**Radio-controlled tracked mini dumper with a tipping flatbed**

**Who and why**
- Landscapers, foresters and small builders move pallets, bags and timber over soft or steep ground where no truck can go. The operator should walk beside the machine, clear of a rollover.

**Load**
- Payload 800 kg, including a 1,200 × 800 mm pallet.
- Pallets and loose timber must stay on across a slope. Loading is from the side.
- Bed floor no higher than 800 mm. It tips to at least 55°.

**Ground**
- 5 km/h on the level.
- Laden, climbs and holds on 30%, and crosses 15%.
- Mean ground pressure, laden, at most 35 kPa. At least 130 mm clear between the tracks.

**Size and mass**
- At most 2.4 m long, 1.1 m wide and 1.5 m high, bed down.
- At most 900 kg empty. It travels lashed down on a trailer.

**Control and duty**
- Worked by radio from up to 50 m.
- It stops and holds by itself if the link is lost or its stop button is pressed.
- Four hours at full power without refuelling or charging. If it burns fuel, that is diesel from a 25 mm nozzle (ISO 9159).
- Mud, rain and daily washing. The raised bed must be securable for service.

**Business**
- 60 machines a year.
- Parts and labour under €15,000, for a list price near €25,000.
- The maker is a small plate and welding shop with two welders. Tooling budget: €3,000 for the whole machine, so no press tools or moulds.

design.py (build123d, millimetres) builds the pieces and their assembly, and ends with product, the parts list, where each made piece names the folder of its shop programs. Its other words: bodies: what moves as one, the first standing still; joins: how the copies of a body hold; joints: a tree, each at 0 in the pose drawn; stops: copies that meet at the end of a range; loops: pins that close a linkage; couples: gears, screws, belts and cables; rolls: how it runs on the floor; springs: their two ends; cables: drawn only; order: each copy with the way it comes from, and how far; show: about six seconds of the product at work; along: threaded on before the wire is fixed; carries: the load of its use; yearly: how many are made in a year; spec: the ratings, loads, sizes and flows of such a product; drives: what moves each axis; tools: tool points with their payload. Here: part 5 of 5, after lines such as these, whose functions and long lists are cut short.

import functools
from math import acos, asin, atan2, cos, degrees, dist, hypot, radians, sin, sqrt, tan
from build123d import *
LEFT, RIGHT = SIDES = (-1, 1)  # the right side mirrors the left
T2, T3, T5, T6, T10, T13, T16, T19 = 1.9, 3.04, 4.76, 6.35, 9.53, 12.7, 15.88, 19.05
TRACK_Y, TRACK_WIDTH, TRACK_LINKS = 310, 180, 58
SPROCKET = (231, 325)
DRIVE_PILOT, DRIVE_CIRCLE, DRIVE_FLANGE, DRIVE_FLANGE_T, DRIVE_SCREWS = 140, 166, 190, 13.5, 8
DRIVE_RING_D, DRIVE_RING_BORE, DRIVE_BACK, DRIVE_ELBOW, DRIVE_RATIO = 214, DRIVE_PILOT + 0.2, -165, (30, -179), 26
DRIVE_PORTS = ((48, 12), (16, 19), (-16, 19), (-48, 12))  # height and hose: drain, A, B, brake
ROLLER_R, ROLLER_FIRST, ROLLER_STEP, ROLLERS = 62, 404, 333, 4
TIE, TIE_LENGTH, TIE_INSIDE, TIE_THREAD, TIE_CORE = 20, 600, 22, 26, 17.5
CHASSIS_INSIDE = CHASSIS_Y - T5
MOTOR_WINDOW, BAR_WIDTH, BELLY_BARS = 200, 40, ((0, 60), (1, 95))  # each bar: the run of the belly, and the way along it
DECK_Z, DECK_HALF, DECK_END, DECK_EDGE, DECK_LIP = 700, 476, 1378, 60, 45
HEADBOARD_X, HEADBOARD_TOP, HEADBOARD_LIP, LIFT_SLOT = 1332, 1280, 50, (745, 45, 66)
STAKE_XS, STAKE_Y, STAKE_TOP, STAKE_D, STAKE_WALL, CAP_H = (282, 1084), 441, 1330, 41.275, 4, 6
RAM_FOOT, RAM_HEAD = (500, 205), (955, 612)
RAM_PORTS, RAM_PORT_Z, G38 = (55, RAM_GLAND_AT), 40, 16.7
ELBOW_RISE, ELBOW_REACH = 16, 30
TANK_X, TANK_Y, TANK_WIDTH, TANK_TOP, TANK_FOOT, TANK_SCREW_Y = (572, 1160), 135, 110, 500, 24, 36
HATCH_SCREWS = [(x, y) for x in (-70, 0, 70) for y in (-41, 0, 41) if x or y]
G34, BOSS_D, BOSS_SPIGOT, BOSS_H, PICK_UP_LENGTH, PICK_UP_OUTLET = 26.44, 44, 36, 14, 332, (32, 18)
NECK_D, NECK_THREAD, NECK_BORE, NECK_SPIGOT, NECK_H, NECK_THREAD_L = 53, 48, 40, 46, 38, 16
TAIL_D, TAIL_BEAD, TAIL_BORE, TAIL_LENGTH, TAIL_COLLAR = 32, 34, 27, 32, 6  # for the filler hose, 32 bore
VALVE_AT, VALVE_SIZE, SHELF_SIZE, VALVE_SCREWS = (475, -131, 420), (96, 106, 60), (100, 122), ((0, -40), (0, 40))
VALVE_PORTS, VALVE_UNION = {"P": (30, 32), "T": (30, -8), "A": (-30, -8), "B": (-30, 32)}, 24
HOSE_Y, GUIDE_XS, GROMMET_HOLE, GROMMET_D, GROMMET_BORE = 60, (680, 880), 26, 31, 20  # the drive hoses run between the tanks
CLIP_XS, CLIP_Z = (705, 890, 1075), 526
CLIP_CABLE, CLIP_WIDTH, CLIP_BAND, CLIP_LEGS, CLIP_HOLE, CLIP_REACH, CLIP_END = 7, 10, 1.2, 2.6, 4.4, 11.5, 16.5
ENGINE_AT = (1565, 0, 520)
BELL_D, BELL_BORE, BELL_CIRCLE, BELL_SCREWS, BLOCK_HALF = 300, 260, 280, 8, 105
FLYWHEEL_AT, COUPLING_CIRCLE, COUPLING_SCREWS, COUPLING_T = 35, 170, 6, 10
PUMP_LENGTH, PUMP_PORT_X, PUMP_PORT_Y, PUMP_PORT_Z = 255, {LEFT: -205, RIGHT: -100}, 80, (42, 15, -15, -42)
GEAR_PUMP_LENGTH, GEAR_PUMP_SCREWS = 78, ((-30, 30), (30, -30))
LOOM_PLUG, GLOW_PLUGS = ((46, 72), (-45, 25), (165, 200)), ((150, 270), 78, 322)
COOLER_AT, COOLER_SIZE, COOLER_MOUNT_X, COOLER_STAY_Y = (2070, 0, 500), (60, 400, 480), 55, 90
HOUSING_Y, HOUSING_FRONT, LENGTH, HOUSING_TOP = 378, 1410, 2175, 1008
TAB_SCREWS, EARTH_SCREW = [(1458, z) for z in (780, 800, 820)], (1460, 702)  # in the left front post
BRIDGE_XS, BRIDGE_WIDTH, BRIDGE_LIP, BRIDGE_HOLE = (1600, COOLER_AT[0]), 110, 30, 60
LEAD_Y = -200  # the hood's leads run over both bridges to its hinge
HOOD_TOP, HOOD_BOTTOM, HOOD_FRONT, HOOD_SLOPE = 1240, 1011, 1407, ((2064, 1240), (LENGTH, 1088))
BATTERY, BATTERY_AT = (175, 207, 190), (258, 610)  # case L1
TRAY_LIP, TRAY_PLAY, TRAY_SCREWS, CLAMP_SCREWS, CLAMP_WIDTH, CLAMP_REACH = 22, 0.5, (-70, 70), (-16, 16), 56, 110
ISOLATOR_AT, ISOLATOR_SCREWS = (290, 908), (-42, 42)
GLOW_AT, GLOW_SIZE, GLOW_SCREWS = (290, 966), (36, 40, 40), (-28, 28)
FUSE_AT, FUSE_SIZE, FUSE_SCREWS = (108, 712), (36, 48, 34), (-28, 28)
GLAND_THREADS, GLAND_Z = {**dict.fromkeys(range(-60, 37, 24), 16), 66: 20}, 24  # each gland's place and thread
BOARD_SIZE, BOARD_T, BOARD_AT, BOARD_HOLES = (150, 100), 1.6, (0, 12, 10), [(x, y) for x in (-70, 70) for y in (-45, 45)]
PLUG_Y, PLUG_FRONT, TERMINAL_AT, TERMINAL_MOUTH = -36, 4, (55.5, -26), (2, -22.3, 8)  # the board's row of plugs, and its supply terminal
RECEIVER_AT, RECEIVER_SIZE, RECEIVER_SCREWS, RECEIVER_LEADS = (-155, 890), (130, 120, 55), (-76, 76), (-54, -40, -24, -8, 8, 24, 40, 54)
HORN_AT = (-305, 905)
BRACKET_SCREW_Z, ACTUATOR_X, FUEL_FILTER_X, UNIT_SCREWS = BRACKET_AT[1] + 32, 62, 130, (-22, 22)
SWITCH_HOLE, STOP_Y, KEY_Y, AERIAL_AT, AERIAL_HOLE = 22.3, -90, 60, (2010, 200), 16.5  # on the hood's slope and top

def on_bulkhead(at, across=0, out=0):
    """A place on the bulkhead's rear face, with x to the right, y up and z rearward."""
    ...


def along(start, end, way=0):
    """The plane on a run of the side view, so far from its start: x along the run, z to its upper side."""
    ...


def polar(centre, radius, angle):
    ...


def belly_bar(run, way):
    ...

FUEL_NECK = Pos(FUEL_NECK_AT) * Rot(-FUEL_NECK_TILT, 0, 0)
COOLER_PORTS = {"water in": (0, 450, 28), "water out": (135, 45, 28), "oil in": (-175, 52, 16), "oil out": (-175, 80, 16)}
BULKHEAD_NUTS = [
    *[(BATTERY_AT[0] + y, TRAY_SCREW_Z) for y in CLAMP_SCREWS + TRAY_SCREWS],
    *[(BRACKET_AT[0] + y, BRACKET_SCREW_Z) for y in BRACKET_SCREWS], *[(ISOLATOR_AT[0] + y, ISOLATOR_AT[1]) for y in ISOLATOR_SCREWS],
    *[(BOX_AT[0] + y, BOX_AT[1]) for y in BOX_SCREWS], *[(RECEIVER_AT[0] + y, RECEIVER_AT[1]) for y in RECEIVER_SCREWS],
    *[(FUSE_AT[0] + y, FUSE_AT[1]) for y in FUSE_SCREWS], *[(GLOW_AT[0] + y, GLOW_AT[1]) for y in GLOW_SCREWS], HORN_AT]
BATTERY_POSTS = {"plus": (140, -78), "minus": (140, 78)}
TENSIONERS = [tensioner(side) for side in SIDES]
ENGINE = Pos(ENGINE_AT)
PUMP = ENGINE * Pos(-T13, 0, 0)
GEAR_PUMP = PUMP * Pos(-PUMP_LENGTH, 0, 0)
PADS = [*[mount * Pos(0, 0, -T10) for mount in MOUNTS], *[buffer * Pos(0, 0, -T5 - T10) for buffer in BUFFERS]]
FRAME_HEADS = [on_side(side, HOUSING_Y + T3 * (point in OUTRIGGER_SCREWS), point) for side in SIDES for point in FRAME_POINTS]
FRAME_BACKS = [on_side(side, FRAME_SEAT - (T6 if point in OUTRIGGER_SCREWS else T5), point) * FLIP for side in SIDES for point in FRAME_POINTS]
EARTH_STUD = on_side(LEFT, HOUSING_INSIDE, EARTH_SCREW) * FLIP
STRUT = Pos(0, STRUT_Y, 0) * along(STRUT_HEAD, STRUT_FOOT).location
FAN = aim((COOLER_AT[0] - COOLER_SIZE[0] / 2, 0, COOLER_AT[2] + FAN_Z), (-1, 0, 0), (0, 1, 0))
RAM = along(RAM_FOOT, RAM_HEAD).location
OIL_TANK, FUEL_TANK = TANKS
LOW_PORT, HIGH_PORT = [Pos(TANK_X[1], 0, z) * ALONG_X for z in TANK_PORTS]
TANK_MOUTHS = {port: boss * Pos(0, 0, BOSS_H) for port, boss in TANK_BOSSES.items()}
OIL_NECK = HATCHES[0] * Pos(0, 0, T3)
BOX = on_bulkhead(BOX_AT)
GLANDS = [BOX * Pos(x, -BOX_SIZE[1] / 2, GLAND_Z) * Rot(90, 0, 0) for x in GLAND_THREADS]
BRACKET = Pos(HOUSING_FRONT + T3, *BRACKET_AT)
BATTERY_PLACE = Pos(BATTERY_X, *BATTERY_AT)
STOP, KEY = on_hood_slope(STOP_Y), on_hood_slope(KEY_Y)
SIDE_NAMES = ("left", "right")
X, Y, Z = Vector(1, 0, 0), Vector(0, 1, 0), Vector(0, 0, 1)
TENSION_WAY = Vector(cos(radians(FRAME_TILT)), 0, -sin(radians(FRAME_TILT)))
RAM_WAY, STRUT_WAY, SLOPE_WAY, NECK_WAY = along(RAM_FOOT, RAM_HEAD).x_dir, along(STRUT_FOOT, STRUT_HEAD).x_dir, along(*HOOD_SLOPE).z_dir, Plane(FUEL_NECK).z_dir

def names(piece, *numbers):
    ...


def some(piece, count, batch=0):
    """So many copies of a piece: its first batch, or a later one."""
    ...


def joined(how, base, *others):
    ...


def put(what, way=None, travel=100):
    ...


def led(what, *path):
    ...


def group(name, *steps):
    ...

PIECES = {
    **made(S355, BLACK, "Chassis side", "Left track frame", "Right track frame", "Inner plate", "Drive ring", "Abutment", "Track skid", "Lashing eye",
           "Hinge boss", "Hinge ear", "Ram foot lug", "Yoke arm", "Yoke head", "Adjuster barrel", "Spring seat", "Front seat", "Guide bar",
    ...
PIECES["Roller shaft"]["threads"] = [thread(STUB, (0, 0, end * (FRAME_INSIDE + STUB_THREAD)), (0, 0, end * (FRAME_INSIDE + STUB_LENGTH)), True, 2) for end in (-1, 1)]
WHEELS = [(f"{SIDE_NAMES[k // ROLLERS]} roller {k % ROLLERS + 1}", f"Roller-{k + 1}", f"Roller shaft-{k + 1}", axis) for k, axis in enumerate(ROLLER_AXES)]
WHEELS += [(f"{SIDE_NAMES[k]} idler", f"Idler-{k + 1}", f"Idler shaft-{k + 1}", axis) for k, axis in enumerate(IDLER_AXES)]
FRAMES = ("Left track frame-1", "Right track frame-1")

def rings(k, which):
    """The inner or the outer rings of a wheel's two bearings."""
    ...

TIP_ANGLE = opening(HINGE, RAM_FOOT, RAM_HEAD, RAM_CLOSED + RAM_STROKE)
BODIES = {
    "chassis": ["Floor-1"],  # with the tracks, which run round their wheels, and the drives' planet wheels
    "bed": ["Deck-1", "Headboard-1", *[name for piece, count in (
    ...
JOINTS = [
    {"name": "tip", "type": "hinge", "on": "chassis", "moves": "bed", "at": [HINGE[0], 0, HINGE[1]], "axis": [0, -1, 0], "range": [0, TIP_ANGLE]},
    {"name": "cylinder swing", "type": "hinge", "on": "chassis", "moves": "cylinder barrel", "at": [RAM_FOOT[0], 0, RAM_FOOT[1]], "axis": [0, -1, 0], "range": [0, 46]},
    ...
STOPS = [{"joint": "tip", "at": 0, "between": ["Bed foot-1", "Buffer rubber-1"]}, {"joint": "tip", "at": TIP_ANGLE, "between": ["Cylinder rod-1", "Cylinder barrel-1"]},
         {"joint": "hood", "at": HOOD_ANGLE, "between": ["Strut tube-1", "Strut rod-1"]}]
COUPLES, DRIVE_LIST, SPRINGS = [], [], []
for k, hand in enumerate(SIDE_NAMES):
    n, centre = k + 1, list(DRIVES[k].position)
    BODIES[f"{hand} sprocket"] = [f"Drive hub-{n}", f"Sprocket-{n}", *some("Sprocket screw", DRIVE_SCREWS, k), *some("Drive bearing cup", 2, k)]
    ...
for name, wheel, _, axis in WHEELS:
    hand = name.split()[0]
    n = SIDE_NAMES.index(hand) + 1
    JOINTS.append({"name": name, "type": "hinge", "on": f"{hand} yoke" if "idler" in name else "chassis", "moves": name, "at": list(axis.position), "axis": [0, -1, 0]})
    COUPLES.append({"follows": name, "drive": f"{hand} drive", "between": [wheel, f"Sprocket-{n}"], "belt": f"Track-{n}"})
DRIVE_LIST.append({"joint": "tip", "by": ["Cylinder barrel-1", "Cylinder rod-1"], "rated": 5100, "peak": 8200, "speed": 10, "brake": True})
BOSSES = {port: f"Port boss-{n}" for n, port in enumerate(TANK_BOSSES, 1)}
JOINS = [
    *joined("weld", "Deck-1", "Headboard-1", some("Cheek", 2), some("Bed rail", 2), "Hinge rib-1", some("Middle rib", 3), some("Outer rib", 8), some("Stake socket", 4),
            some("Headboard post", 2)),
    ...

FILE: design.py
for k, wing in enumerate(("Left rear wing-1", "Right rear wing-1")):
    n = k + 1
    bulkheads = [f"Abutment-{n}", f"Front web-{n}", f"Rear web-{n}"]
    JOINS += [
        *joined("weld", f"Chassis side-{n}", "Floor-1", "Hinge tube-1", some("Cross tube", 2), some("Cross bar", 2, 1), some("Mount pad", 3, k), some("Mount pad", 2, 3 + k),
                f"Hinge boss-{n}", f"Outrigger-{n}", f"Drive spacer-{n}", f"Side ledge-{n}", wing),
        *joined("weld", f"Inner plate-{n}", FRAMES[k], f"Drive ring-{n}", some("Guide bar", 2, 2 * k), bulkheads, some("Cross tube", 2), f"Drive spacer-{n}"),
        *joined("weld", FRAMES[k], some("Guide bar", 2, 2 * k + 1), bulkheads, f"Track skid-{n}", some("Lashing eye", 2, k)),
        *joined("press", f"Chassis side-{n}", some("Chassis nut", 5, k)),
        *joined("press", FRAMES[k], some("Cover nut", 2, k)),
        *joined("press", f"Side frame-{n}", some("Side frame nut", 3, k), f"Hood nut-{n}"),
        *joined("press", f"Drive case-{n}", f"Drive planets-{n}", some("Drive bearing cone", 2, k)),
        *joined("press", f"Drive hub-{n}", some("Drive bearing cup", 2, k)),
        *joined("weld", ("Tank wall-1", "Tank shell-2")[k], some("Hose guide", 2, k)),
        *joined("weld", f"Front seat-{n}", f"Stop sleeve-{n}"),
        *joined("press", f"Adjuster barrel-{n}", f"Wiper-{n}"),
        *joined("snap", f"Plunger-{n}", f"Plunger seal-{n}"),
        *joined("weld", f"Bed rail-{n}", "Hinge rib-1", some("Middle rib", 3), some("Outer rib", 4, k), f"Bed lug-{n}", some("Bed foot", 2, k)),
        *joined("weld", f"Bed lug-{n}", f"Outer rib-{4 * k + 1}"),
        *joined("press", f"Bed lug-{n}", f"Hinge bush-{n}"),
        *joined("weld", f"Tank shell-{n}", f"Tank base-{n}", f"Tank wall-{n}", f"Tank lid-{n}", f"Tank baffle-{n}"),
        *joined("weld", f"Tank wall-{n}", f"Tank base-{n}", f"Tank lid-{n}"),
        *joined("weld", f"Tank base-{n}", f"Tank baffle-{n}", BOSSES[("oil drain", "fuel drain")[k]]),
        *joined("weld", f"Side frame-{n}", "Bulkhead-1", some("Bridge", 2)),
    ]
for k, (_, wheel, _, _) in enumerate(WHEELS):
    JOINS += [*joined("press", wheel, rings(k, "outer"), some("Shaft seal", 2, k)), *joined("snap", wheel, some("Circlip", 2, k))]


def wheel_steps(k):
    """The room between the two seals is packed with grease."""
    _, wheel, shaft, axis = WHEELS[k]
    way = Plane(axis).z_dir
    steps = [put(wheel), put(shaft, way, 170)]
    for n, end, *bearing in zip((2 * k + 1, 2 * k + 2), (way, -way), rings(k, "inner"), rings(k, "outer")):
        steps += [put(bearing, end, 70), put(f"Circlip-{n}", end, 50), put(f"Shaft seal-{n}", end, 50)]
    return steps


def track_frame_steps(k):
    n, out = k + 1, Y * SIDES[k]
    return [
        group(f"{SIDE_NAMES[k]} outer wall", put(FRAMES[k]), put(some("Cover nut", 2, k), -out, 160), put(some("Guide bar", 2, 2 * k + 1), -out, 160),
              put(some("Lashing eye", 2, k), out), put(f"Track skid-{n}", Z)),
        group(f"{SIDE_NAMES[k]} inner wall", put(f"Inner plate-{n}"), put(f"Drive ring-{n}", out), put(some("Guide bar", 2, 2 * k), out),
              put([f"Abutment-{n}", f"Front web-{n}", f"Rear web-{n}"], out)),
        put(f"Drive spacer-{n}", out), put(f"@{SIDE_NAMES[k]} inner wall", out, 250), put(f"@{SIDE_NAMES[k]} outer wall", out, 250)]


def tank_steps(k):
    """Welded, tapped, washed out, coated, and dressed on the bench, where its fittings have room to turn."""
    n, fluid = k + 1, ("oil", "fuel")[k]
    end_bosses = ([BOSSES["suction"], BOSSES["sight glass"]], [BOSSES["fuel return"], "Hose tail-1"])[k]
    on_lid = ([put(BOSSES["filter"], Z), put("Return pipe-1", -Z)], [put(BOSSES["sender"], Z)])[k]
    on_hatch = (["Filler neck-1"], [BOSSES["pick-up"], BOSSES["breather"]])[k]
    in_end, in_top = ((["Tank adaptor-1", "Sight glass-1"], ["Return filter-1", "Filler cap-1"]), (["Tank adaptor-2", "Filler flap-1"], ["Level sender-1", "Fuel pick-up-1", "Breather-1"]))[k]
    return [
        group(f"{fluid} tank lid", put(f"Tank lid-{n}"), *on_lid),
        group(f"{fluid} hatch", put(f"{fluid.title()} hatch-1"), put(on_hatch, Z)),
        group(f"tank {n}", put(f"Tank shell-{n}"), put(end_bosses, X), put(f"Tank base-{n}", -Z), put(BOSSES[f"{fluid} drain"], -Z), put(f"Tank baffle-{n}", Y, 150),
              put(f"Tank wall-{n}", Y), put(f"@{fluid} tank lid", Z, 300), put(some("Hose guide", 2, k), -Y * SIDES[k]), put(some("Grommet", 8, k), X, 30),
              put(f"Hatch gasket-{n}", Z), put(f"@{fluid} hatch", Z), put(some("Hatch bolt", len(HATCH_SCREWS), k), Z), put(in_end, X), put(in_top, Z, 350))]


def undercarriage_steps(k):
    n, hand, out = k + 1, SIDE_NAMES[k], Y * SIDES[k]
    rollers = range(k * ROLLERS, (k + 1) * ROLLERS)
    drive = [*[f"Drive {part}-{n}" for part in ("case", "rotor", "brake", "planets", "face seal", "hub")], *some("Drive bearing cone", 2, k), *some("Drive bearing cup", 2, k)]
    return [
        group(f"{hand} front seat", put(f"Front seat-{n}"), put(f"Stop sleeve-{n}", TENSION_WAY)),
        # The rod is long enough for the front nuts to wind the free spring down on the bench.
        group(f"{hand} spring pack", put(f"Adjuster barrel-{n}"), put(f"Wiper-{n}", TENSION_WAY, 30), put(f"Fill valve-{n}", out, 40),
              put(f"Tie rod-{n}", -TENSION_WAY), put(f"Spring seat-{n}", -TENSION_WAY, TIE_LENGTH), put(f"Tie rod nut-{3 * k + 1}", -TENSION_WAY, TIE_LENGTH),
              put(f"Recoil spring-{n}", -TENSION_WAY, TIE_LENGTH), put(f"@{hand} front seat", -TENSION_WAY, TIE_LENGTH), *[put(f"Tie rod nut-{3 * k + nut}", -TENSION_WAY, 160) for nut in (2, 3)]),
        put(f"@{hand} spring pack", -Plane(TENSIONERS[k]).z_dir, 300), led(some("Seat screw", 2, k), -TENSION_WAY * 30, -Z * 250),
        group(f"{hand} yoke head", put(f"Yoke head-{n}"), put(f"Plunger-{n}", -TENSION_WAY), put(f"Plunger screw-{n}", TENSION_WAY), put(f"Plunger seal-{n}", -TENSION_WAY, 40)),
        group(f"{hand} tensioner", *wheel_steps(2 * ROLLERS + k), put(f"Yoke arm-{2 * k + 1}", -Y), put(f"Yoke arm-{2 * k + 2}", Y),
              put(f"@{hand} yoke head", -TENSION_WAY), put(some("Yoke screw", 4, k), -TENSION_WAY, 400)),
        put(f"@{hand} tensioner", TENSION_WAY, 950),
        put(f"Oval cover-{n}", out), put(some("Cover screw", 2, k), out),
        *[step for r in rollers for step in (group(WHEELS[r][0], *wheel_steps(r)), put(f"@{WHEELS[r][0]}", -Z, 150))],
        put([f"Roller washer-{2 * r + 1}" for r in rollers], out), put([f"Roller nut-{2 * r + 1}" for r in rollers], out),
        led([f"Roller washer-{2 * r + 2}" for r in rollers], -out * 30, -Z * 100), led([f"Roller nut-{2 * r + 2}" for r in rollers], -out * 30, -Z * 100),
        led(f"{hand.title()} mud strip-1", out * 30, -X * 60, out * 220), put(some("Strip screw", 3, k), out, 250),
        put(drive, out, 300), led(some("Drive screw", DRIVE_SCREWS, k), -out * 207, X * 400 + Z * 100, Z * 400),
        led(f"Sprocket-{n}", out * 52.5, (Z - X) * 250), put(some("Sprocket screw", DRIVE_SCREWS, k), out, 120),
        {"put": [f"Track-{n}"], "in_place": "wound"}]  # the endless track is levered on from the side, with the grease let out


def keeper_steps(n, way, aside):
    return [led(f"Keeper-{n}", way * 10, aside * 30), put(some("Keeper screw", 2, n - 1), aside, 40)]


def mount(n):
    return [*some("Mount plate", 2, n - 1), f"Mount rubber-{n}"]


UNDER_BED = (X * 280, Y * 450)  # the way to the cylinder's head, between the tanks and the rest beam
ORDER = [
    *[group(f"{SIDE_NAMES[k]} side", put(f"Chassis side-{k + 1}"), put(some("Chassis nut", 5, k), -Y * side)) for k, side in enumerate(SIDES)],
    put("Floor-1"), put(some("Cross bar", 2), Z), put("@left side", -Y), put("Hinge tube-1", Z), put(some("Cross bar", 2, 1), -Z), put("@right side", Y),
    put(some("Cross tube", 2), Y, 560), put(some("Ram foot lug", 2), Z, 500), put(some("Hinge ear", 2), -X, 250), put(some("Mount pad", len(PADS)), Z, 300), put("Valve shelf-1", Z, 300),
    put(["Hinge boss-1", "Outrigger-1", "Left rear wing-1", "Side ledge-1"], -Y), put(["Hinge boss-2", "Outrigger-2", "Right rear wing-1", "Side ledge-2", "Prop tab-1"], Y),
    group("fuel neck", put("Neck bracket-1"), put("Fuel neck-1", NECK_WAY)), put("@fuel neck", Z, 300),
    *track_frame_steps(0), *track_frame_steps(1),
    *undercarriage_steps(0), *undercarriage_steps(1),
    *[put(mount(n), Z, 300) for n in range(1, 7)],
    *[led(some("Pad nut", 3, k), -Z * 30, -Y * side * 100, Z * 300) for k, side in enumerate(SIDES)],
    put("Belly guard-1", X - Z, 150), *[put(some("Belly bolt", 2, k), -belly_bar(*bar).z_dir, 60) for k, bar in enumerate(BELLY_BARS)],

    *[led(some(piece, len(CLIP_XS)), Y * 100, Z * 150) for piece in ("Cable clip", "Clip washer", "Clip screw")],
    *[step for k, side in enumerate(SIDES) for step in (*tank_steps(k), led(f"@tank {k + 1}", Z * 6, -Y * side * 72, Z * 500), put(some("Tank bolt", 4, k), Z, 500))],
    put(some("Drain plug", 2), -Z), put("Filler cap-2", NECK_WAY),
    put("Rest beam-1", Z), *[put([f"Buffer plate-{n}", f"Buffer rubber-{n}"], Z) for n in range(1, 5)],
    *[led(some("Pad nut", 2, 3 + k), -Z * 30, -Y * side * 100, X * 200, Z * 300) for k, side in enumerate(SIDES)],
    led("Distributor-1", Z * 2, X * 30, Z * 250), put(some("Distributor screw", 2), Z, 250),
    group("cylinder", put(["Cylinder barrel-1", "Cylinder rod-1"]), put(["Burst valve-1", "Restrictor-1"], along(RAM_FOOT, RAM_HEAD).z_dir, 40)),
    put("@cylinder", Z, 500), led("Pivot pin-3", Y * 75, Z * 40), *keeper_steps(3, -X, Y), led("Grease nipple-3", -Y * 20),
    *[step for k, side in enumerate(SIDES) for step in (put(f"{SIDE_NAMES[k].title()} hazard guard-1", Y * side), put(some("Guard screw", 2, k), Y * side))],
    put("Safety prop-1", Y), put("Prop pin-1", Z), put("Prop clip-1", Y),

    group("power unit", put(["Engine-1", "Flywheel-1"]), put("Coupling-1", -X), put(some("Coupling screw", COUPLING_SCREWS), -X), put("Pump plate-1", -X),
          put(["Left pump foot-1", "Right pump foot-1"], -X), put(some("Pump plate screw", BELL_SCREWS), -X), put(["Travel pump-1", "Pump shaft-1"], -X),
          led(some("Pump bolt", 2), -X * 30.5, Z * 150),  # these two lie under the pump's body, and take an open spanner
          put(["Gear pump-1", "Gear pump shaft-1"], -X), put(some("Gear pump screw", 2), -X, 120), put("Silencer-1", Z), put(some("Silencer bolt", 2), Z, 200)),
    put(some("Engine foot", 2), Z, 300), put(names("Mount nut", 2, 5), Z, 300),
    put("@power unit", Z, 500), *[put(some("Foot bolt", 4, k), Y * side, 300) for k, side in enumerate(SIDES)], put(names("Mount nut", 1, 4), Z, 500),
    group("cooling pack", put("Cooler-1"), put("Fan-1", -X), put(some("Fan screw", 4), -X)),
    put("@cooling pack", Z, 500), put(names("Mount nut", 3, 6), Z, 600),

    group("relay unit", put("Relay box-1"), put([*some("Cable gland", len(GLANDS) - 1), "Supply gland-1"], -Z), put("Relay board-1", X), put(some("Board screw", 4), X),
          put("Relay box lid-1", X), put(some("Lid screw", 4), X)),
    group("fuel filter", put("Filter bracket-1"), put("Fuel filter-1", -Z), put(some("Bracket screw", 2, 1), Z)),
    *[group(f"{SIDE_NAMES[k]} side frame", put(f"Side frame-{k + 1}"), put(some("Side frame nut", 3, k), -Y * side), put(f"Hood nut-{k + 1}", Y * side)) for k, side in enumerate(SIDES)],
    group("housing frame", put("Bulkhead-1"), put(some("Bulkhead nut", len(BULKHEAD_NUTS)), -X), put("@left side frame", -Y), put(some("Bridge", 2), Z), put("@right side frame", Y),
          put("Strut lug-1", Z), put(some("Hood pad", 2), Z), *[put(names(piece, 4, 5), Z) for piece in ("Cable clip", "Clip washer", "Clip screw")],
          put("Post tab-1", Y), put([*some("Tab screw", len(TAB_SCREWS)), "Earth screw-1"], -Y), put("Earth nut-1", Y),
          led("Horn-1", X * 40, -Z * 60, X * 200), led("Glow relay-1", X * 40, -Z * 20, X * 200),
          put(["Battery tray-1", "Isolator-1", "Main fuse-1", "Receiver-1"], X, 200), put("@relay unit", X, 200), put("@fuel filter", X, 200),
          put(some("Bulkhead screw", len(BULKHEAD_NUTS) - 2), X, 250),
          led("Throttle actuator-1", Z * 5, X * 200), put(some("Bracket screw", 2), -Z, 200),
          put("Air cleaner-1", Z), put(some("Bridge bolt", 2), -Z),
          led("Battery-1", Z * TRAY_LIP, X * 250), put("Battery clamp-1", X, 250), put(some("Clamp screw", 2), X, 250)),
    put("@housing frame", Z, 750), put(some("Bridge bolt", 2, 1), Z),
    *[step for k, side in enumerate(SIDES) for step in (put(f"Post plate-{k + 1}", Y * side), put(some("Frame screw", 5, k), Y * side))],
    *[led(names(piece, *[5 * k + n for n in screws]), *drop, -Y * side * 25, way, Y * side * 150)
      for piece, *drop in (("Frame shim", Z * 56), ("Frame washer",), ("Frame nut",))
      for k, side in enumerate(SIDES) for screws, way in (((1, 2), X * 120), ((3, 4, 5), Z * 150))],

    group("bed", put("Deck-1"), put(some("Bed rail", 2), -Z), put(["Hinge rib-1", *some("Middle rib", 3)], -Z), put(some("Outer rib", 8), -Z), put(some("Stake socket", 4), -Z),
          put(some("Socket plate", 4), -Z),
          put(some("Bed lug", 2), -Z, 150), put(some("Ram head lug", 2), -Z), put(some("Bed foot", 4), -Z), put("Headboard-1", Z), put(some("Headboard post", 2), X),
          put("Cheek-1", -Y), put("Cheek-2", Y), put("Hinge bush-1", -Y, 300), put("Hinge bush-2", Y, 300)),
    put("@bed", Z, 800),
    *[step for k, side in enumerate(SIDES) for step in (put(f"Pivot pin-{k + 1}", Y * side, 350), *keeper_steps(k + 1, -Z, -Y * side), put(f"Grease nipple-{k + 1}", Y * side, 300))],
    led("Pivot pin-4", Y * 72, -Z * 89.5, *UNDER_BED), led("Keeper-4", Z * 10, Y * 30, -Z * 145, X * 280, Z * 30, Y * 450),
    led(some("Keeper screw", 2, 3), Y * 30, -Z * 118, *UNDER_BED), led("Grease nipple-4", -Y * 30, -Z * 89.5, X * 280, -Y * 450),

    group("rear grille", put("Rear panel-1"), put(some("Rear panel nut", 4), Y, 40), put(some("Rear panel nut", 4, 1), -Y, 40)),
    put("@rear grille", X),
    *[step for k, side in enumerate(SIDES) for step in (
        put(some("Rear panel screw", 2, k), Y * side), put(f"Side panel-{k + 1}", Y * side), put(some("Rear panel screw", 2, 2 + k) + some("Panel screw", 2, k), Y * side))],
    group("hood", put("Hood-1"), put("Hood lug-1", -Z, 260), put("Hood handle-1", Y), put(some("Handle screw", 2), -Y), put("Aerial-1", Z), put("Aerial nut-1", -Z, 260),
          put(["Stop button body-1", "Stop button head-1"], SLOPE_WAY), put("Stop button nut-1", -SLOPE_WAY), put("Stop button contacts-1", -SLOPE_WAY),
          put("Key switch-1", -SLOPE_WAY), put("Key bezel-1", SLOPE_WAY),
          put(["Strut tube-1", "Strut rod-1"], -Z, 260), led("Strut screw-2", -Y * 30, -Z * 260), led("Strut nut-2", Y * 20, -Z * 260),
          led("Hood bush-1", Y * 20, -Z * 60), led("Hood bush-2", -Y * 20, -Z * 60)),
    put("@hood", Z, 300),
    *[step for k, side in enumerate(SIDES) for step in (put(f"Hinge washer-{k + 1}", Y * side), put(f"Hinge screw-{k + 1}", Y * side))],
    led("Strut screw-1", -Y * 30, -X * 95, -Z * 100, -Y * 200), led("Strut nut-1", Y * 20, -X * 95, -Z * 100, -Y * 250),
    *[led(f"Hood screw-{k + 1}", Y * side * 30, X * 40) for k, side in enumerate(SIDES)],
    *[step for n in range(1, 5) for step in (put(f"Stake-{n}", Z), put(f"Stake cap-{n}", Z))],
    led(some("Stake screw", 2), -X * 30, -Z * 100), led(some("Stake screw", 2, 1), X * 30, -Z * 100),
    put(some("Side board", 2), Z, 650), put(some("Side board", 2, 1), Z, 350),
]


def at(place, x=0, y=0, z=0):
    """A point of a unit, in the machine."""
    return (place * Pos(x, y, z)).position


def laid(d, corners, body="chassis", bend=4):
    """Points and directions along straight runs between the corners, with bends of so many diameters' radius where there is room."""
    corners = [Vector(corner) for corner in corners]
    ways = [(b - a).normalized() for a, b in zip(corners, corners[1:])]
    room = [(b - a).length / 2 for a, b in zip(corners, corners[1:])]
    room[0], room[-1] = 2 * room[0], 2 * room[-1]
    points = [(corners[0], ways[0])]
    for corner, before, after, *legs in zip(corners[1:], ways, ways[1:], room, room[1:]):
        back = min(bend * d * tan(radians(before.get_angle(after)) / 2), min(legs) - 0.5)
        points += [(corner - before * back, before), (corner + after * back, after)]
    return [[body, list(point), list(way)] for point, way in [*points, (corners[-1], ways[-1])]]


def cable(name, d, *corners, finish="black rubber", body="chassis", bend=4):
    return {"name": name, "d": d, "finish": finish, "through": laid(d, corners, body, bend)}


def drive_hose(k, row):
    side, (rise, d), lift = SIDES[k], DRIVE_PORTS[row], PUMP_PORT_Z[row]
    port = Vector(SPROCKET[0] + DRIVE_ELBOW[0], side * (TRACK_Y + DRIVE_ELBOW[1]), SPROCKET[1] + rise)
    pump = at(PUMP, PUMP_PORT_X[side] - 30, side * PUMP_PORT_Y, lift)
    return cable(f"{SIDE_NAMES[k]} drive {('drain', 'A', 'B', 'brake')[row]} hose", d, port, port + X * 70, (500, side * HOSE_Y, port.Z),
                 (1070 + 12 * row, side * HOSE_Y, port.Z), (1232 + 12 * row, pump.Y, pump.Z), pump, bend=7)


def cylinder_hose(port, top, *on_barrel):
    """From the distributor in a free loop to the swinging barrel, and along it to a port."""
    start = VALVE_TOPS[port]
    return {"name": f"cylinder hose {port}", "d": 12, "finish": "black rubber", "through":
            laid(12, [start, (start.X, start.Y, top), (start.X + 70, start.Y + 36, top)], bend=COMPACT_BEND)
            + laid(12, [at(RAM, *point) for point in on_barrel], "cylinder barrel", COMPACT_BEND)}


def tipping_hose(name, port, *corners):
    """Up from the distributor, in one full bend to the height of its first corner, and on from there."""
    start, first = VALVE_TOPS[port], Vector(corners[0])
    top = Vector(start.X, start.Y, first.Z)
    clear = top + (first - top).normalized() * (top.Z - start.Z)
    return {"name": f"tipping {name} hose", "d": 16, "finish": "black rubber", "through":
            laid(16, [start, top, clear], bend=COMPACT_BEND) + laid(16, [clear, *corners], bend=COMPACT_BEND)[1:]}


def hood_lead(name, d, on_frame, on_hood):
    """It passes to the hood along the hinge's axis, where opening only twists it."""
    return {"name": name, "d": d, "finish": "black rubber", "through": laid(d, on_frame) + laid(d, on_hood, "hood")}


VALVE_TOPS = {port: at(Pos(VALVE_AT), x, y, VALVE_SIZE[2] + VALVE_UNION) for port, (x, y) in VALVE_PORTS.items()}
COOLER_ENDS = {port: at(Pos(COOLER_AT), -COOLER_SIZE[0] / 2 - 20, y, z) for port, (y, z, _) in COOLER_PORTS.items()}
OIL_OUT, FUEL_BACK = at(TANK_MOUTHS["suction"], z=28), at(TANK_MOUTHS["fuel return"], z=28)

FUEL_IN, FUEL_OUT = at(FUEL_TANK * HIGH_PORT, z=TAIL_COLLAR + TAIL_LENGTH), at(TANK_MOUTHS["pick-up"], 0, -PICK_UP_OUTLET[0], PICK_UP_OUTLET[1])
FILTER_PORTS, NECK_TIP = [at(TANK_MOUTHS["filter"], way * 48, 52, 34) for way in SIDES], at(FUEL_NECK, z=-T6 - TAIL_LENGTH)
ELBOW_Z = RAM_PORT_Z + ELBOW_RISE
COMPACT_BEND = 4.2  # the least bend radius of the tipping lines, SAE 100R17, in diameters
# The drives' A and B lines are two-wire hose for 330 bar; the tipping lines are compact hose for 200 bar, which bends on half the usual radius.
HOSES = [
    *[drive_hose(k, row) for k in range(2) for row in range(len(DRIVE_PORTS))],
    cylinder_hose("A", 620, (210, -40, ELBOW_Z), (185, -40, ELBOW_Z), (110, 0, ELBOW_Z), (RAM_PORTS[0] + ELBOW_REACH, 0, ELBOW_Z)),
    cylinder_hose("B", 600, (215, -40, 82), (160, -40, 82), (160, 62, 82), (280, 62, 82), (410, 0, ELBOW_Z), (RAM_PORTS[1] - ELBOW_REACH, 0, ELBOW_Z)),
    tipping_hose("pressure", "P", (595, -80, 572), (660, -74, 520), (740, -54, 520), (940, -54, 520), (1040, -20, 520), at(GEAR_PUMP, -GEAR_PUMP_LENGTH - 18, -20)),
    tipping_hose("return", "T", (605, -84, 590), (670, FILTER_PORTS[0].Y, FILTER_PORTS[0].Z), FILTER_PORTS[0]),
    cable("suction hose", 26, OIL_OUT, OIL_OUT + X * 88, at(PUMP, -200, 0, -190), at(PUMP, -200, 0, -82)),
    cable("oil hose to the cooler", 16, at(PUMP, -100, -78, 25), at(PUMP, -100, -150, 25), (1560, -228, 552), (1900, -228, 552), COOLER_ENDS["oil in"] - X * 50, COOLER_ENDS["oil in"]),
    cable("oil hose from the cooler", 16, COOLER_ENDS["oil out"], COOLER_ENDS["oil out"] - X * 50, (1900, -228, 580), (1540, -228, 580), (1420, -160, 576), (1220, -120, 522),
          (1060, -90, 522), (960, -83, 522), FILTER_PORTS[1] + X * 70, FILTER_PORTS[1]),
    cable("upper coolant hose", 28, at(ENGINE, 330, 0, 345), at(ENGINE, 330, 0, 430), COOLER_ENDS["water in"]),
    cable("lower coolant hose", 28, COOLER_ENDS["water out"], at(ENGINE, 372, 135, 25)),
    cable("air hose", 34, (BRIDGE_XS[0] + 74, -122, HOUSING_TOP + 88), (ENGINE_AT[0] + 215, -122, HOUSING_TOP + 88), at(ENGINE, 215, -122, 312)),
    cable("filler hose", 41, NECK_TIP, NECK_TIP - NECK_WAY * 125, (1365, 240, 528), FUEL_IN + X * 56, FUEL_IN, bend=3.05),
    cable("fuel hose to the filter", 10, FUEL_OUT, FUEL_OUT - Y * 36, (950, 70, 522), (1060, 104, 522), (1200, 104, 522), (1380, 104, 600), (1500, 104, 640), (1500, -95, 660),
          at(BRACKET, 40, 0, -110), at(BRACKET, 40, 0, -15), at(BRACKET, FUEL_FILTER_X - 44, 0, -15)),
    cable("fuel hose to the engine", 10, at(BRACKET, FUEL_FILTER_X + 44, 0, -15), at(BRACKET, 290, 0, -15), at(ENGINE, 262, -165, 295), at(ENGINE, 262, -165, 222)),
    cable("fuel return hose", 8, at(ENGINE, 90, 40, 270), at(ENGINE, 30, 40, 270), (1525, 130, 690), (1500, 130, 470), (1400, 130, 400), (1320, TANK_Y, FUEL_BACK.Z), FUEL_BACK),
    cable("throttle cable", 6, at(BRACKET, ACTUATOR_X + 44, 0, T3 + 24), at(BRACKET, 215, 0, T3 + 24), at(ENGINE, 105, -165, 108), at(ENGINE, 165, -165, 108)),
]

TO_HORN, TO_RECEIVER, TO_ENGINE, TO_FAN, TO_KEY, TO_FUSE = [at(gland, z=25) for gland in GLANDS]
HORN_PLUG, RECEIVER_PLUG, ENGINE_PLUG, FAN_PLUG, KEY_PLUG = [at(BOX, x, BOARD_AT[1] + PLUG_Y - PLUG_FRONT, GLAND_Z) for x in list(GLAND_THREADS)[:-1]]
TERMINAL = at(BOX * Pos(BOARD_AT) * Pos(*TERMINAL_AT, BOARD_T), *TERMINAL_MOUTH)
THROTTLE, COOLANT, OIL, VALVE, LEVEL, LEFT_PUMP, RIGHT_PUMP, POWER = [at(on_bulkhead(RECEIVER_AT), x, -RECEIVER_SIZE[1] / 2 - 18, 30) for x in RECEIVER_LEADS]
PLUS, MINUS = [at(BATTERY_PLACE, x, y, BATTERY[2] + 10) for x, y in BATTERY_POSTS.values()]
FUSE_IN, LOOM_FRONT = at(on_bulkhead(FUSE_AT), z=FUSE_SIZE[2]), ENGINE * Pos(LOOM_PLUG[0][0], -10, 181)
CLIP_Y, LEAD_Z = CLIP_CABLE / 2 + CLIP_BAND - CHASSIS_INSIDE, HOUSING_TOP + CLIP_CABLE / 2 + CLIP_BAND
LOOM = [
    cable("battery plus", 11, PLUS - X * 14, PLUS - X * 70, at(on_bulkhead(ISOLATOR_AT), -94, -38, 30), at(on_bulkhead(ISOLATOR_AT), -42, -22, 30), finish="red rubber"),
    cable("starter cable", 11, at(on_bulkhead(ISOLATOR_AT), -42, 22, 30), at(on_bulkhead(ISOLATOR_AT), -87, 36, 30), (1610, 215, 940),
          at(ENGINE, 45, 178, 140), at(ENGINE, 85, 178, 140), finish="red rubber"),
    cable("battery minus", 11, MINUS + X * 14, MINUS + X * 70, at(ENGINE, 45, 290, 95), at(ENGINE, 45, *polar((0, 0), BELL_D / 2, 18))),
    cable("charging cable", 7, at(ENGINE, 255, 172, 172), at(ENGINE, 235, 172, 172), at(ENGINE, 200, 178, 140), at(ENGINE, 180, 178, 140), finish="red rubber"),
    cable("earth strap", 8, at(ENGINE, 25, BELL_D / 2 - 1, -18), at(ENGINE, 25, 260, -18), at(FRAME_BACKS[6], z=70), at(FRAME_HEADS[6], z=-30)),
    cable("housing earth lead", 5, at(EARTH_STUD, z=16 - T5), at(EARTH_STUD, z=45), (1500, -280, 640), at(ENGINE, 25, -200, 100), at(ENGINE, 25, -BELL_D / 2 + 15, 65)),
    cable("fuse feed and earth", 12, FUSE_IN, FUSE_IN + X * 40, (1600, 125, 740), at(ENGINE, 100, 178, 225), at(ENGINE, 100, 178, 163)),
    cable("box supply", 12, TERMINAL, at(GLANDS[-1], z=-8), TO_FUSE, (TO_FUSE.X, FUSE_AT[0] + 10, FUSE_AT[1] + FUSE_SIZE[1] / 2)),
    hood_lead("key and stop cable", CLIP_CABLE,
              [KEY_PLUG, TO_KEY - Z * 32, TO_KEY - Z * 32 + X * 62, (TO_KEY.X + 62, TO_KEY.Y, LEAD_Z), (TO_KEY.X + 62, LEAD_Y, LEAD_Z), (2150, LEAD_Y, LEAD_Z), (2150, -150, 1030)],
              [(2150, -20, 1042), (2150, 20, 1042), (2050, KEY_Y, 1060), at(KEY, z=-110), at(KEY, z=-47)]),
    cable("stop button cable", 6, at(KEY, 0, -9, -47), at(KEY, 0, -9, -75), at(STOP, 0, 5, -75), at(STOP, 0, 5, -47), body="hood"),
    cable("fan cable", 7, FAN_PLUG, TO_FAN - Z * 70, (1540, 40, 715), (1600, -215, 880), at(FAN, -215, -130, 56), at(FAN, -120, 0, 56), at(FAN, -50, 0, 56)),
    cable("engine cable", 9, ENGINE_PLUG, TO_ENGINE - Z * 84, (1540, -10, 701), at(LOOM_FRONT)),
    cable("fuel solenoid lead", 5, at(LOOM_FRONT, 12, -35), at(LOOM_FRONT, 12, -100), at(ENGINE, 90, -135, 150), at(ENGINE, 140, -135, 150)),
    cable("starter solenoid lead", 5, at(LOOM_FRONT, 12, 35), at(LOOM_FRONT, 12, 130), at(ENGINE, 140, 135, 195), at(ENGINE, 140, 178, 195), at(ENGINE, 140, 178, 163)),
    cable("glow supply", 5, at(on_bulkhead(ISOLATOR_AT), -35, 27, 30), at(on_bulkhead(GLOW_AT), -37, 0, 30), at(on_bulkhead(GLOW_AT), -GLOW_SIZE[0] / 2, 0, 30), finish="red rubber"),
    cable("glow cable", 8, at(on_bulkhead(GLOW_AT), -8, 0, GLOW_SIZE[2]), at(on_bulkhead(GLOW_AT), -8, 0, 110), (1560, 150, 880), at(LOOM_FRONT, 12, 0, 100), at(LOOM_FRONT, 12, 0, 19)),
    cable("glow plug lead", 6, at(LOOM_FRONT, 12, 24, 19), at(LOOM_FRONT, 12, 24, 60), at(ENGINE, 78, 14, 322), at(ENGINE, 78, *GLOW_PLUGS[1:]), at(ENGINE, GLOW_PLUGS[0][0] - 5, *GLOW_PLUGS[1:])),
    cable("receiver supply", 9, RECEIVER_PLUG, TO_RECEIVER - Z * 50, (POWER.X, POWER.Y, 735), POWER),
    cable("horn cable", 6, HORN_PLUG, TO_HORN - Z * 26, TO_HORN - Z * 26 + X * 50, (TO_HORN.X + 50, TO_HORN.Y, 955),
          at(on_bulkhead(HORN_AT), 0, 50, 74), at(on_bulkhead(HORN_AT), 0, 50, 42)),
    cable("right pump coils", 7, RIGHT_PUMP, at(PUMP, PUMP_PORT_X[RIGHT], RIGHT_PUMP.Y, 76), at(PUMP, PUMP_PORT_X[RIGHT], -82, 76)),
    cable("left pump coils and brake valve", 7, LEFT_PUMP, (LEFT_PUMP.X, LEFT_PUMP.Y, 604), at(PUMP, PUMP_PORT_X[LEFT], LEFT_PUMP.Y, 76), at(PUMP, PUMP_PORT_X[LEFT], -82, 76)),
    cable("distributor coils", CLIP_CABLE, VALVE, VALVE - Z * 130, (1425, -186, 600), (1425, -186, 560), (1300, CLIP_Y, CLIP_Z), (460, CLIP_Y, CLIP_Z),
          at(Pos(VALVE_AT), -75, -15, 100), at(Pos(VALVE_AT), -75, -15, 56)),
    cable("fuel level cable", 5, LEVEL, LEVEL - Z * 110, (1422, -100, 675), (1422, 122, 675), (1422, 122, 580), (900, 122, 580),
          at(TANK_MOUTHS["sender"], z=60), at(TANK_MOUTHS["sender"], z=22)),
    cable("oil pressure cable", 5, OIL, OIL - Z * 80, (1600, -185, 620), at(ENGINE, 120, -175, 60), at(ENGINE, 120, -132, 60)),
    cable("coolant temperature cable", 5, COOLANT, COOLANT - Z * 50, (1560, -195, 762), (1640, -180, 850), at(ENGINE, 330, -180, 325), at(ENGINE, 330, -15, 325)),
    cable("throttle actuator cable", 5, THROTTLE, THROTTLE - Z * 28, at(BRACKET, ACTUATOR_X + 10, 64, -46), at(BRACKET, ACTUATOR_X + 10, 64, 22), at(BRACKET, ACTUATOR_X + 10, 34, 22)),
    hood_lead("aerial lead", 5,  # tied to the key and stop cable
              [at(on_bulkhead(RECEIVER_AT), 40, RECEIVER_SIZE[1] / 2 + 12, 45), at(on_bulkhead(RECEIVER_AT), 40, 110, 45), (1490, LEAD_Y - 8, LEAD_Z), (2160, LEAD_Y - 8, LEAD_Z), (2160, -150, 1030)],
              [(2160, -20, 1042), (2160, 100, 1042), (*AERIAL_AT, 1150), (*AERIAL_AT, HOOD_TOP - 14)]),
]

product = {
    "name": "Radio-controlled tracked mini dumper",
    "yearly": 60,
    "pieces": PIECES,
    "bodies": BODIES,
    "joins": JOINS,
    "joints": JOINTS,
    "stops": STOPS,
    "loops": [{"between": ["cylinder rod", "bed"], "at": [RAM_HEAD[0], 0, RAM_HEAD[1]], "axis": [0, 1, 0]},
              {"between": ["strut tube", "hood"], "at": list(STRUT.position), "axis": [0, 1, 0]}],
    "couples": COUPLES,
    "springs": SPRINGS,
    "drives": DRIVE_LIST,
    "tools": [{"on": "Deck-1", "at": [HEADBOARD_X / 2, 0, DECK_Z], "payload_kg": 800}],
    "carries": [{"on": ["Deck-1"], "newtons": 7850}],
    "rolls": {"along": [-1, 0, 0], "wheels": [["left drive", "Sprocket-1"], ["right drive", "Sprocket-2"]]},
    # Rails. Battery: 12 V 45 Ah, 360 A cold; through the isolator to the starter (1.2 kW, 25 mm2), and charged by the 40 A alternator.
    #   Its minus goes to the engine, and two earth leads take it past the rubber mounts to the chassis and the housing frame.
    #   Box: 12 V 30 A from the starter's stud (2 x 6 mm2), through the 40 A main fuse and a 41 A terminal into the relay board's four fuses.
    #   Glow: 12 V 20 A from the isolator (4 mm2), through the glow relay's 30 A fuse; its timer starts with the fuel solenoid, over "glow cable".
    #   Run: 12 V 2 A, from fuse F1 through the key switch; feeds the receiver's radio, the horn relay and both stop channels.
    #   Safe: 12 V 8 A, from F1 through relays K1 and K2 in series; each drops with its own contact of the stop button, or when the link is lost.
    #     It reaches the receiver over 1.5 mm2 cores of "receiver supply" and 17 A contacts.
    # The receiver uses 7 of its 8 PWM outputs and 3 of its 4 switched ones. There are no encoders.
    # Left drive: two pump coils of 1.2 A (PWM); both spring brakes: one release valve of 1.5 A (switched); all on Safe, "left pump coils and brake valve".
    # Right drive: two pump coils of 1.2 A, "right pump coils". Tipping: two coils of 1.5 A, "distributor coils". Throttle actuator 1 A. All PWM, on Safe.
    # Starter solenoid 10 A: F3 and K3, whose coil lies between Safe and a switched output. Fuel solenoid 1 A: on Safe. Both over "engine cable".
    # Fan 6.7 A: F2 and K4, whose coil is on Safe. So a stop ends the engine, cranking and the fan. Horn 3 A: F4 and K5, on a switched output.
    # Oil pressure, coolant temperature and fuel level: receiver inputs, each on the cable of its name. Stop button: "key and stop cable", "stop button cable".
    "cables": HOSES + LOOM,
    "order": ORDER,
    "show": [{"move": {"roll": 900}, "seconds": 1.5}, {"move": {"tip": 60}, "seconds": 2}, {"move": {"tip": 0}, "seconds": 1.5}, {"move": {"roll": 0}, "seconds": 1.5}],
    "spec": {
        "size": [LENGTH, 960, STAKE_TOP], "grams": 769000, "volts": 12,
        "work": [{"drive": "cylinder stroke", "by": "fluid", "out": "tip", "travel": TIP_ANGLE, "newtons": 3700000, "rated": 31400}],
        "flows": [{"of": "oil", "bar": 0.2, "in": list(at(OIL_NECK, z=NECK_H - 8)), "out": list(OIL_OUT - X * 4), "bore": 16},
                  {"of": "diesel", "bar": 0.2, "in": list(FUEL_IN - X * 4), "out": list(FUEL_OUT + Y * 4), "bore": 6}],
    },
}
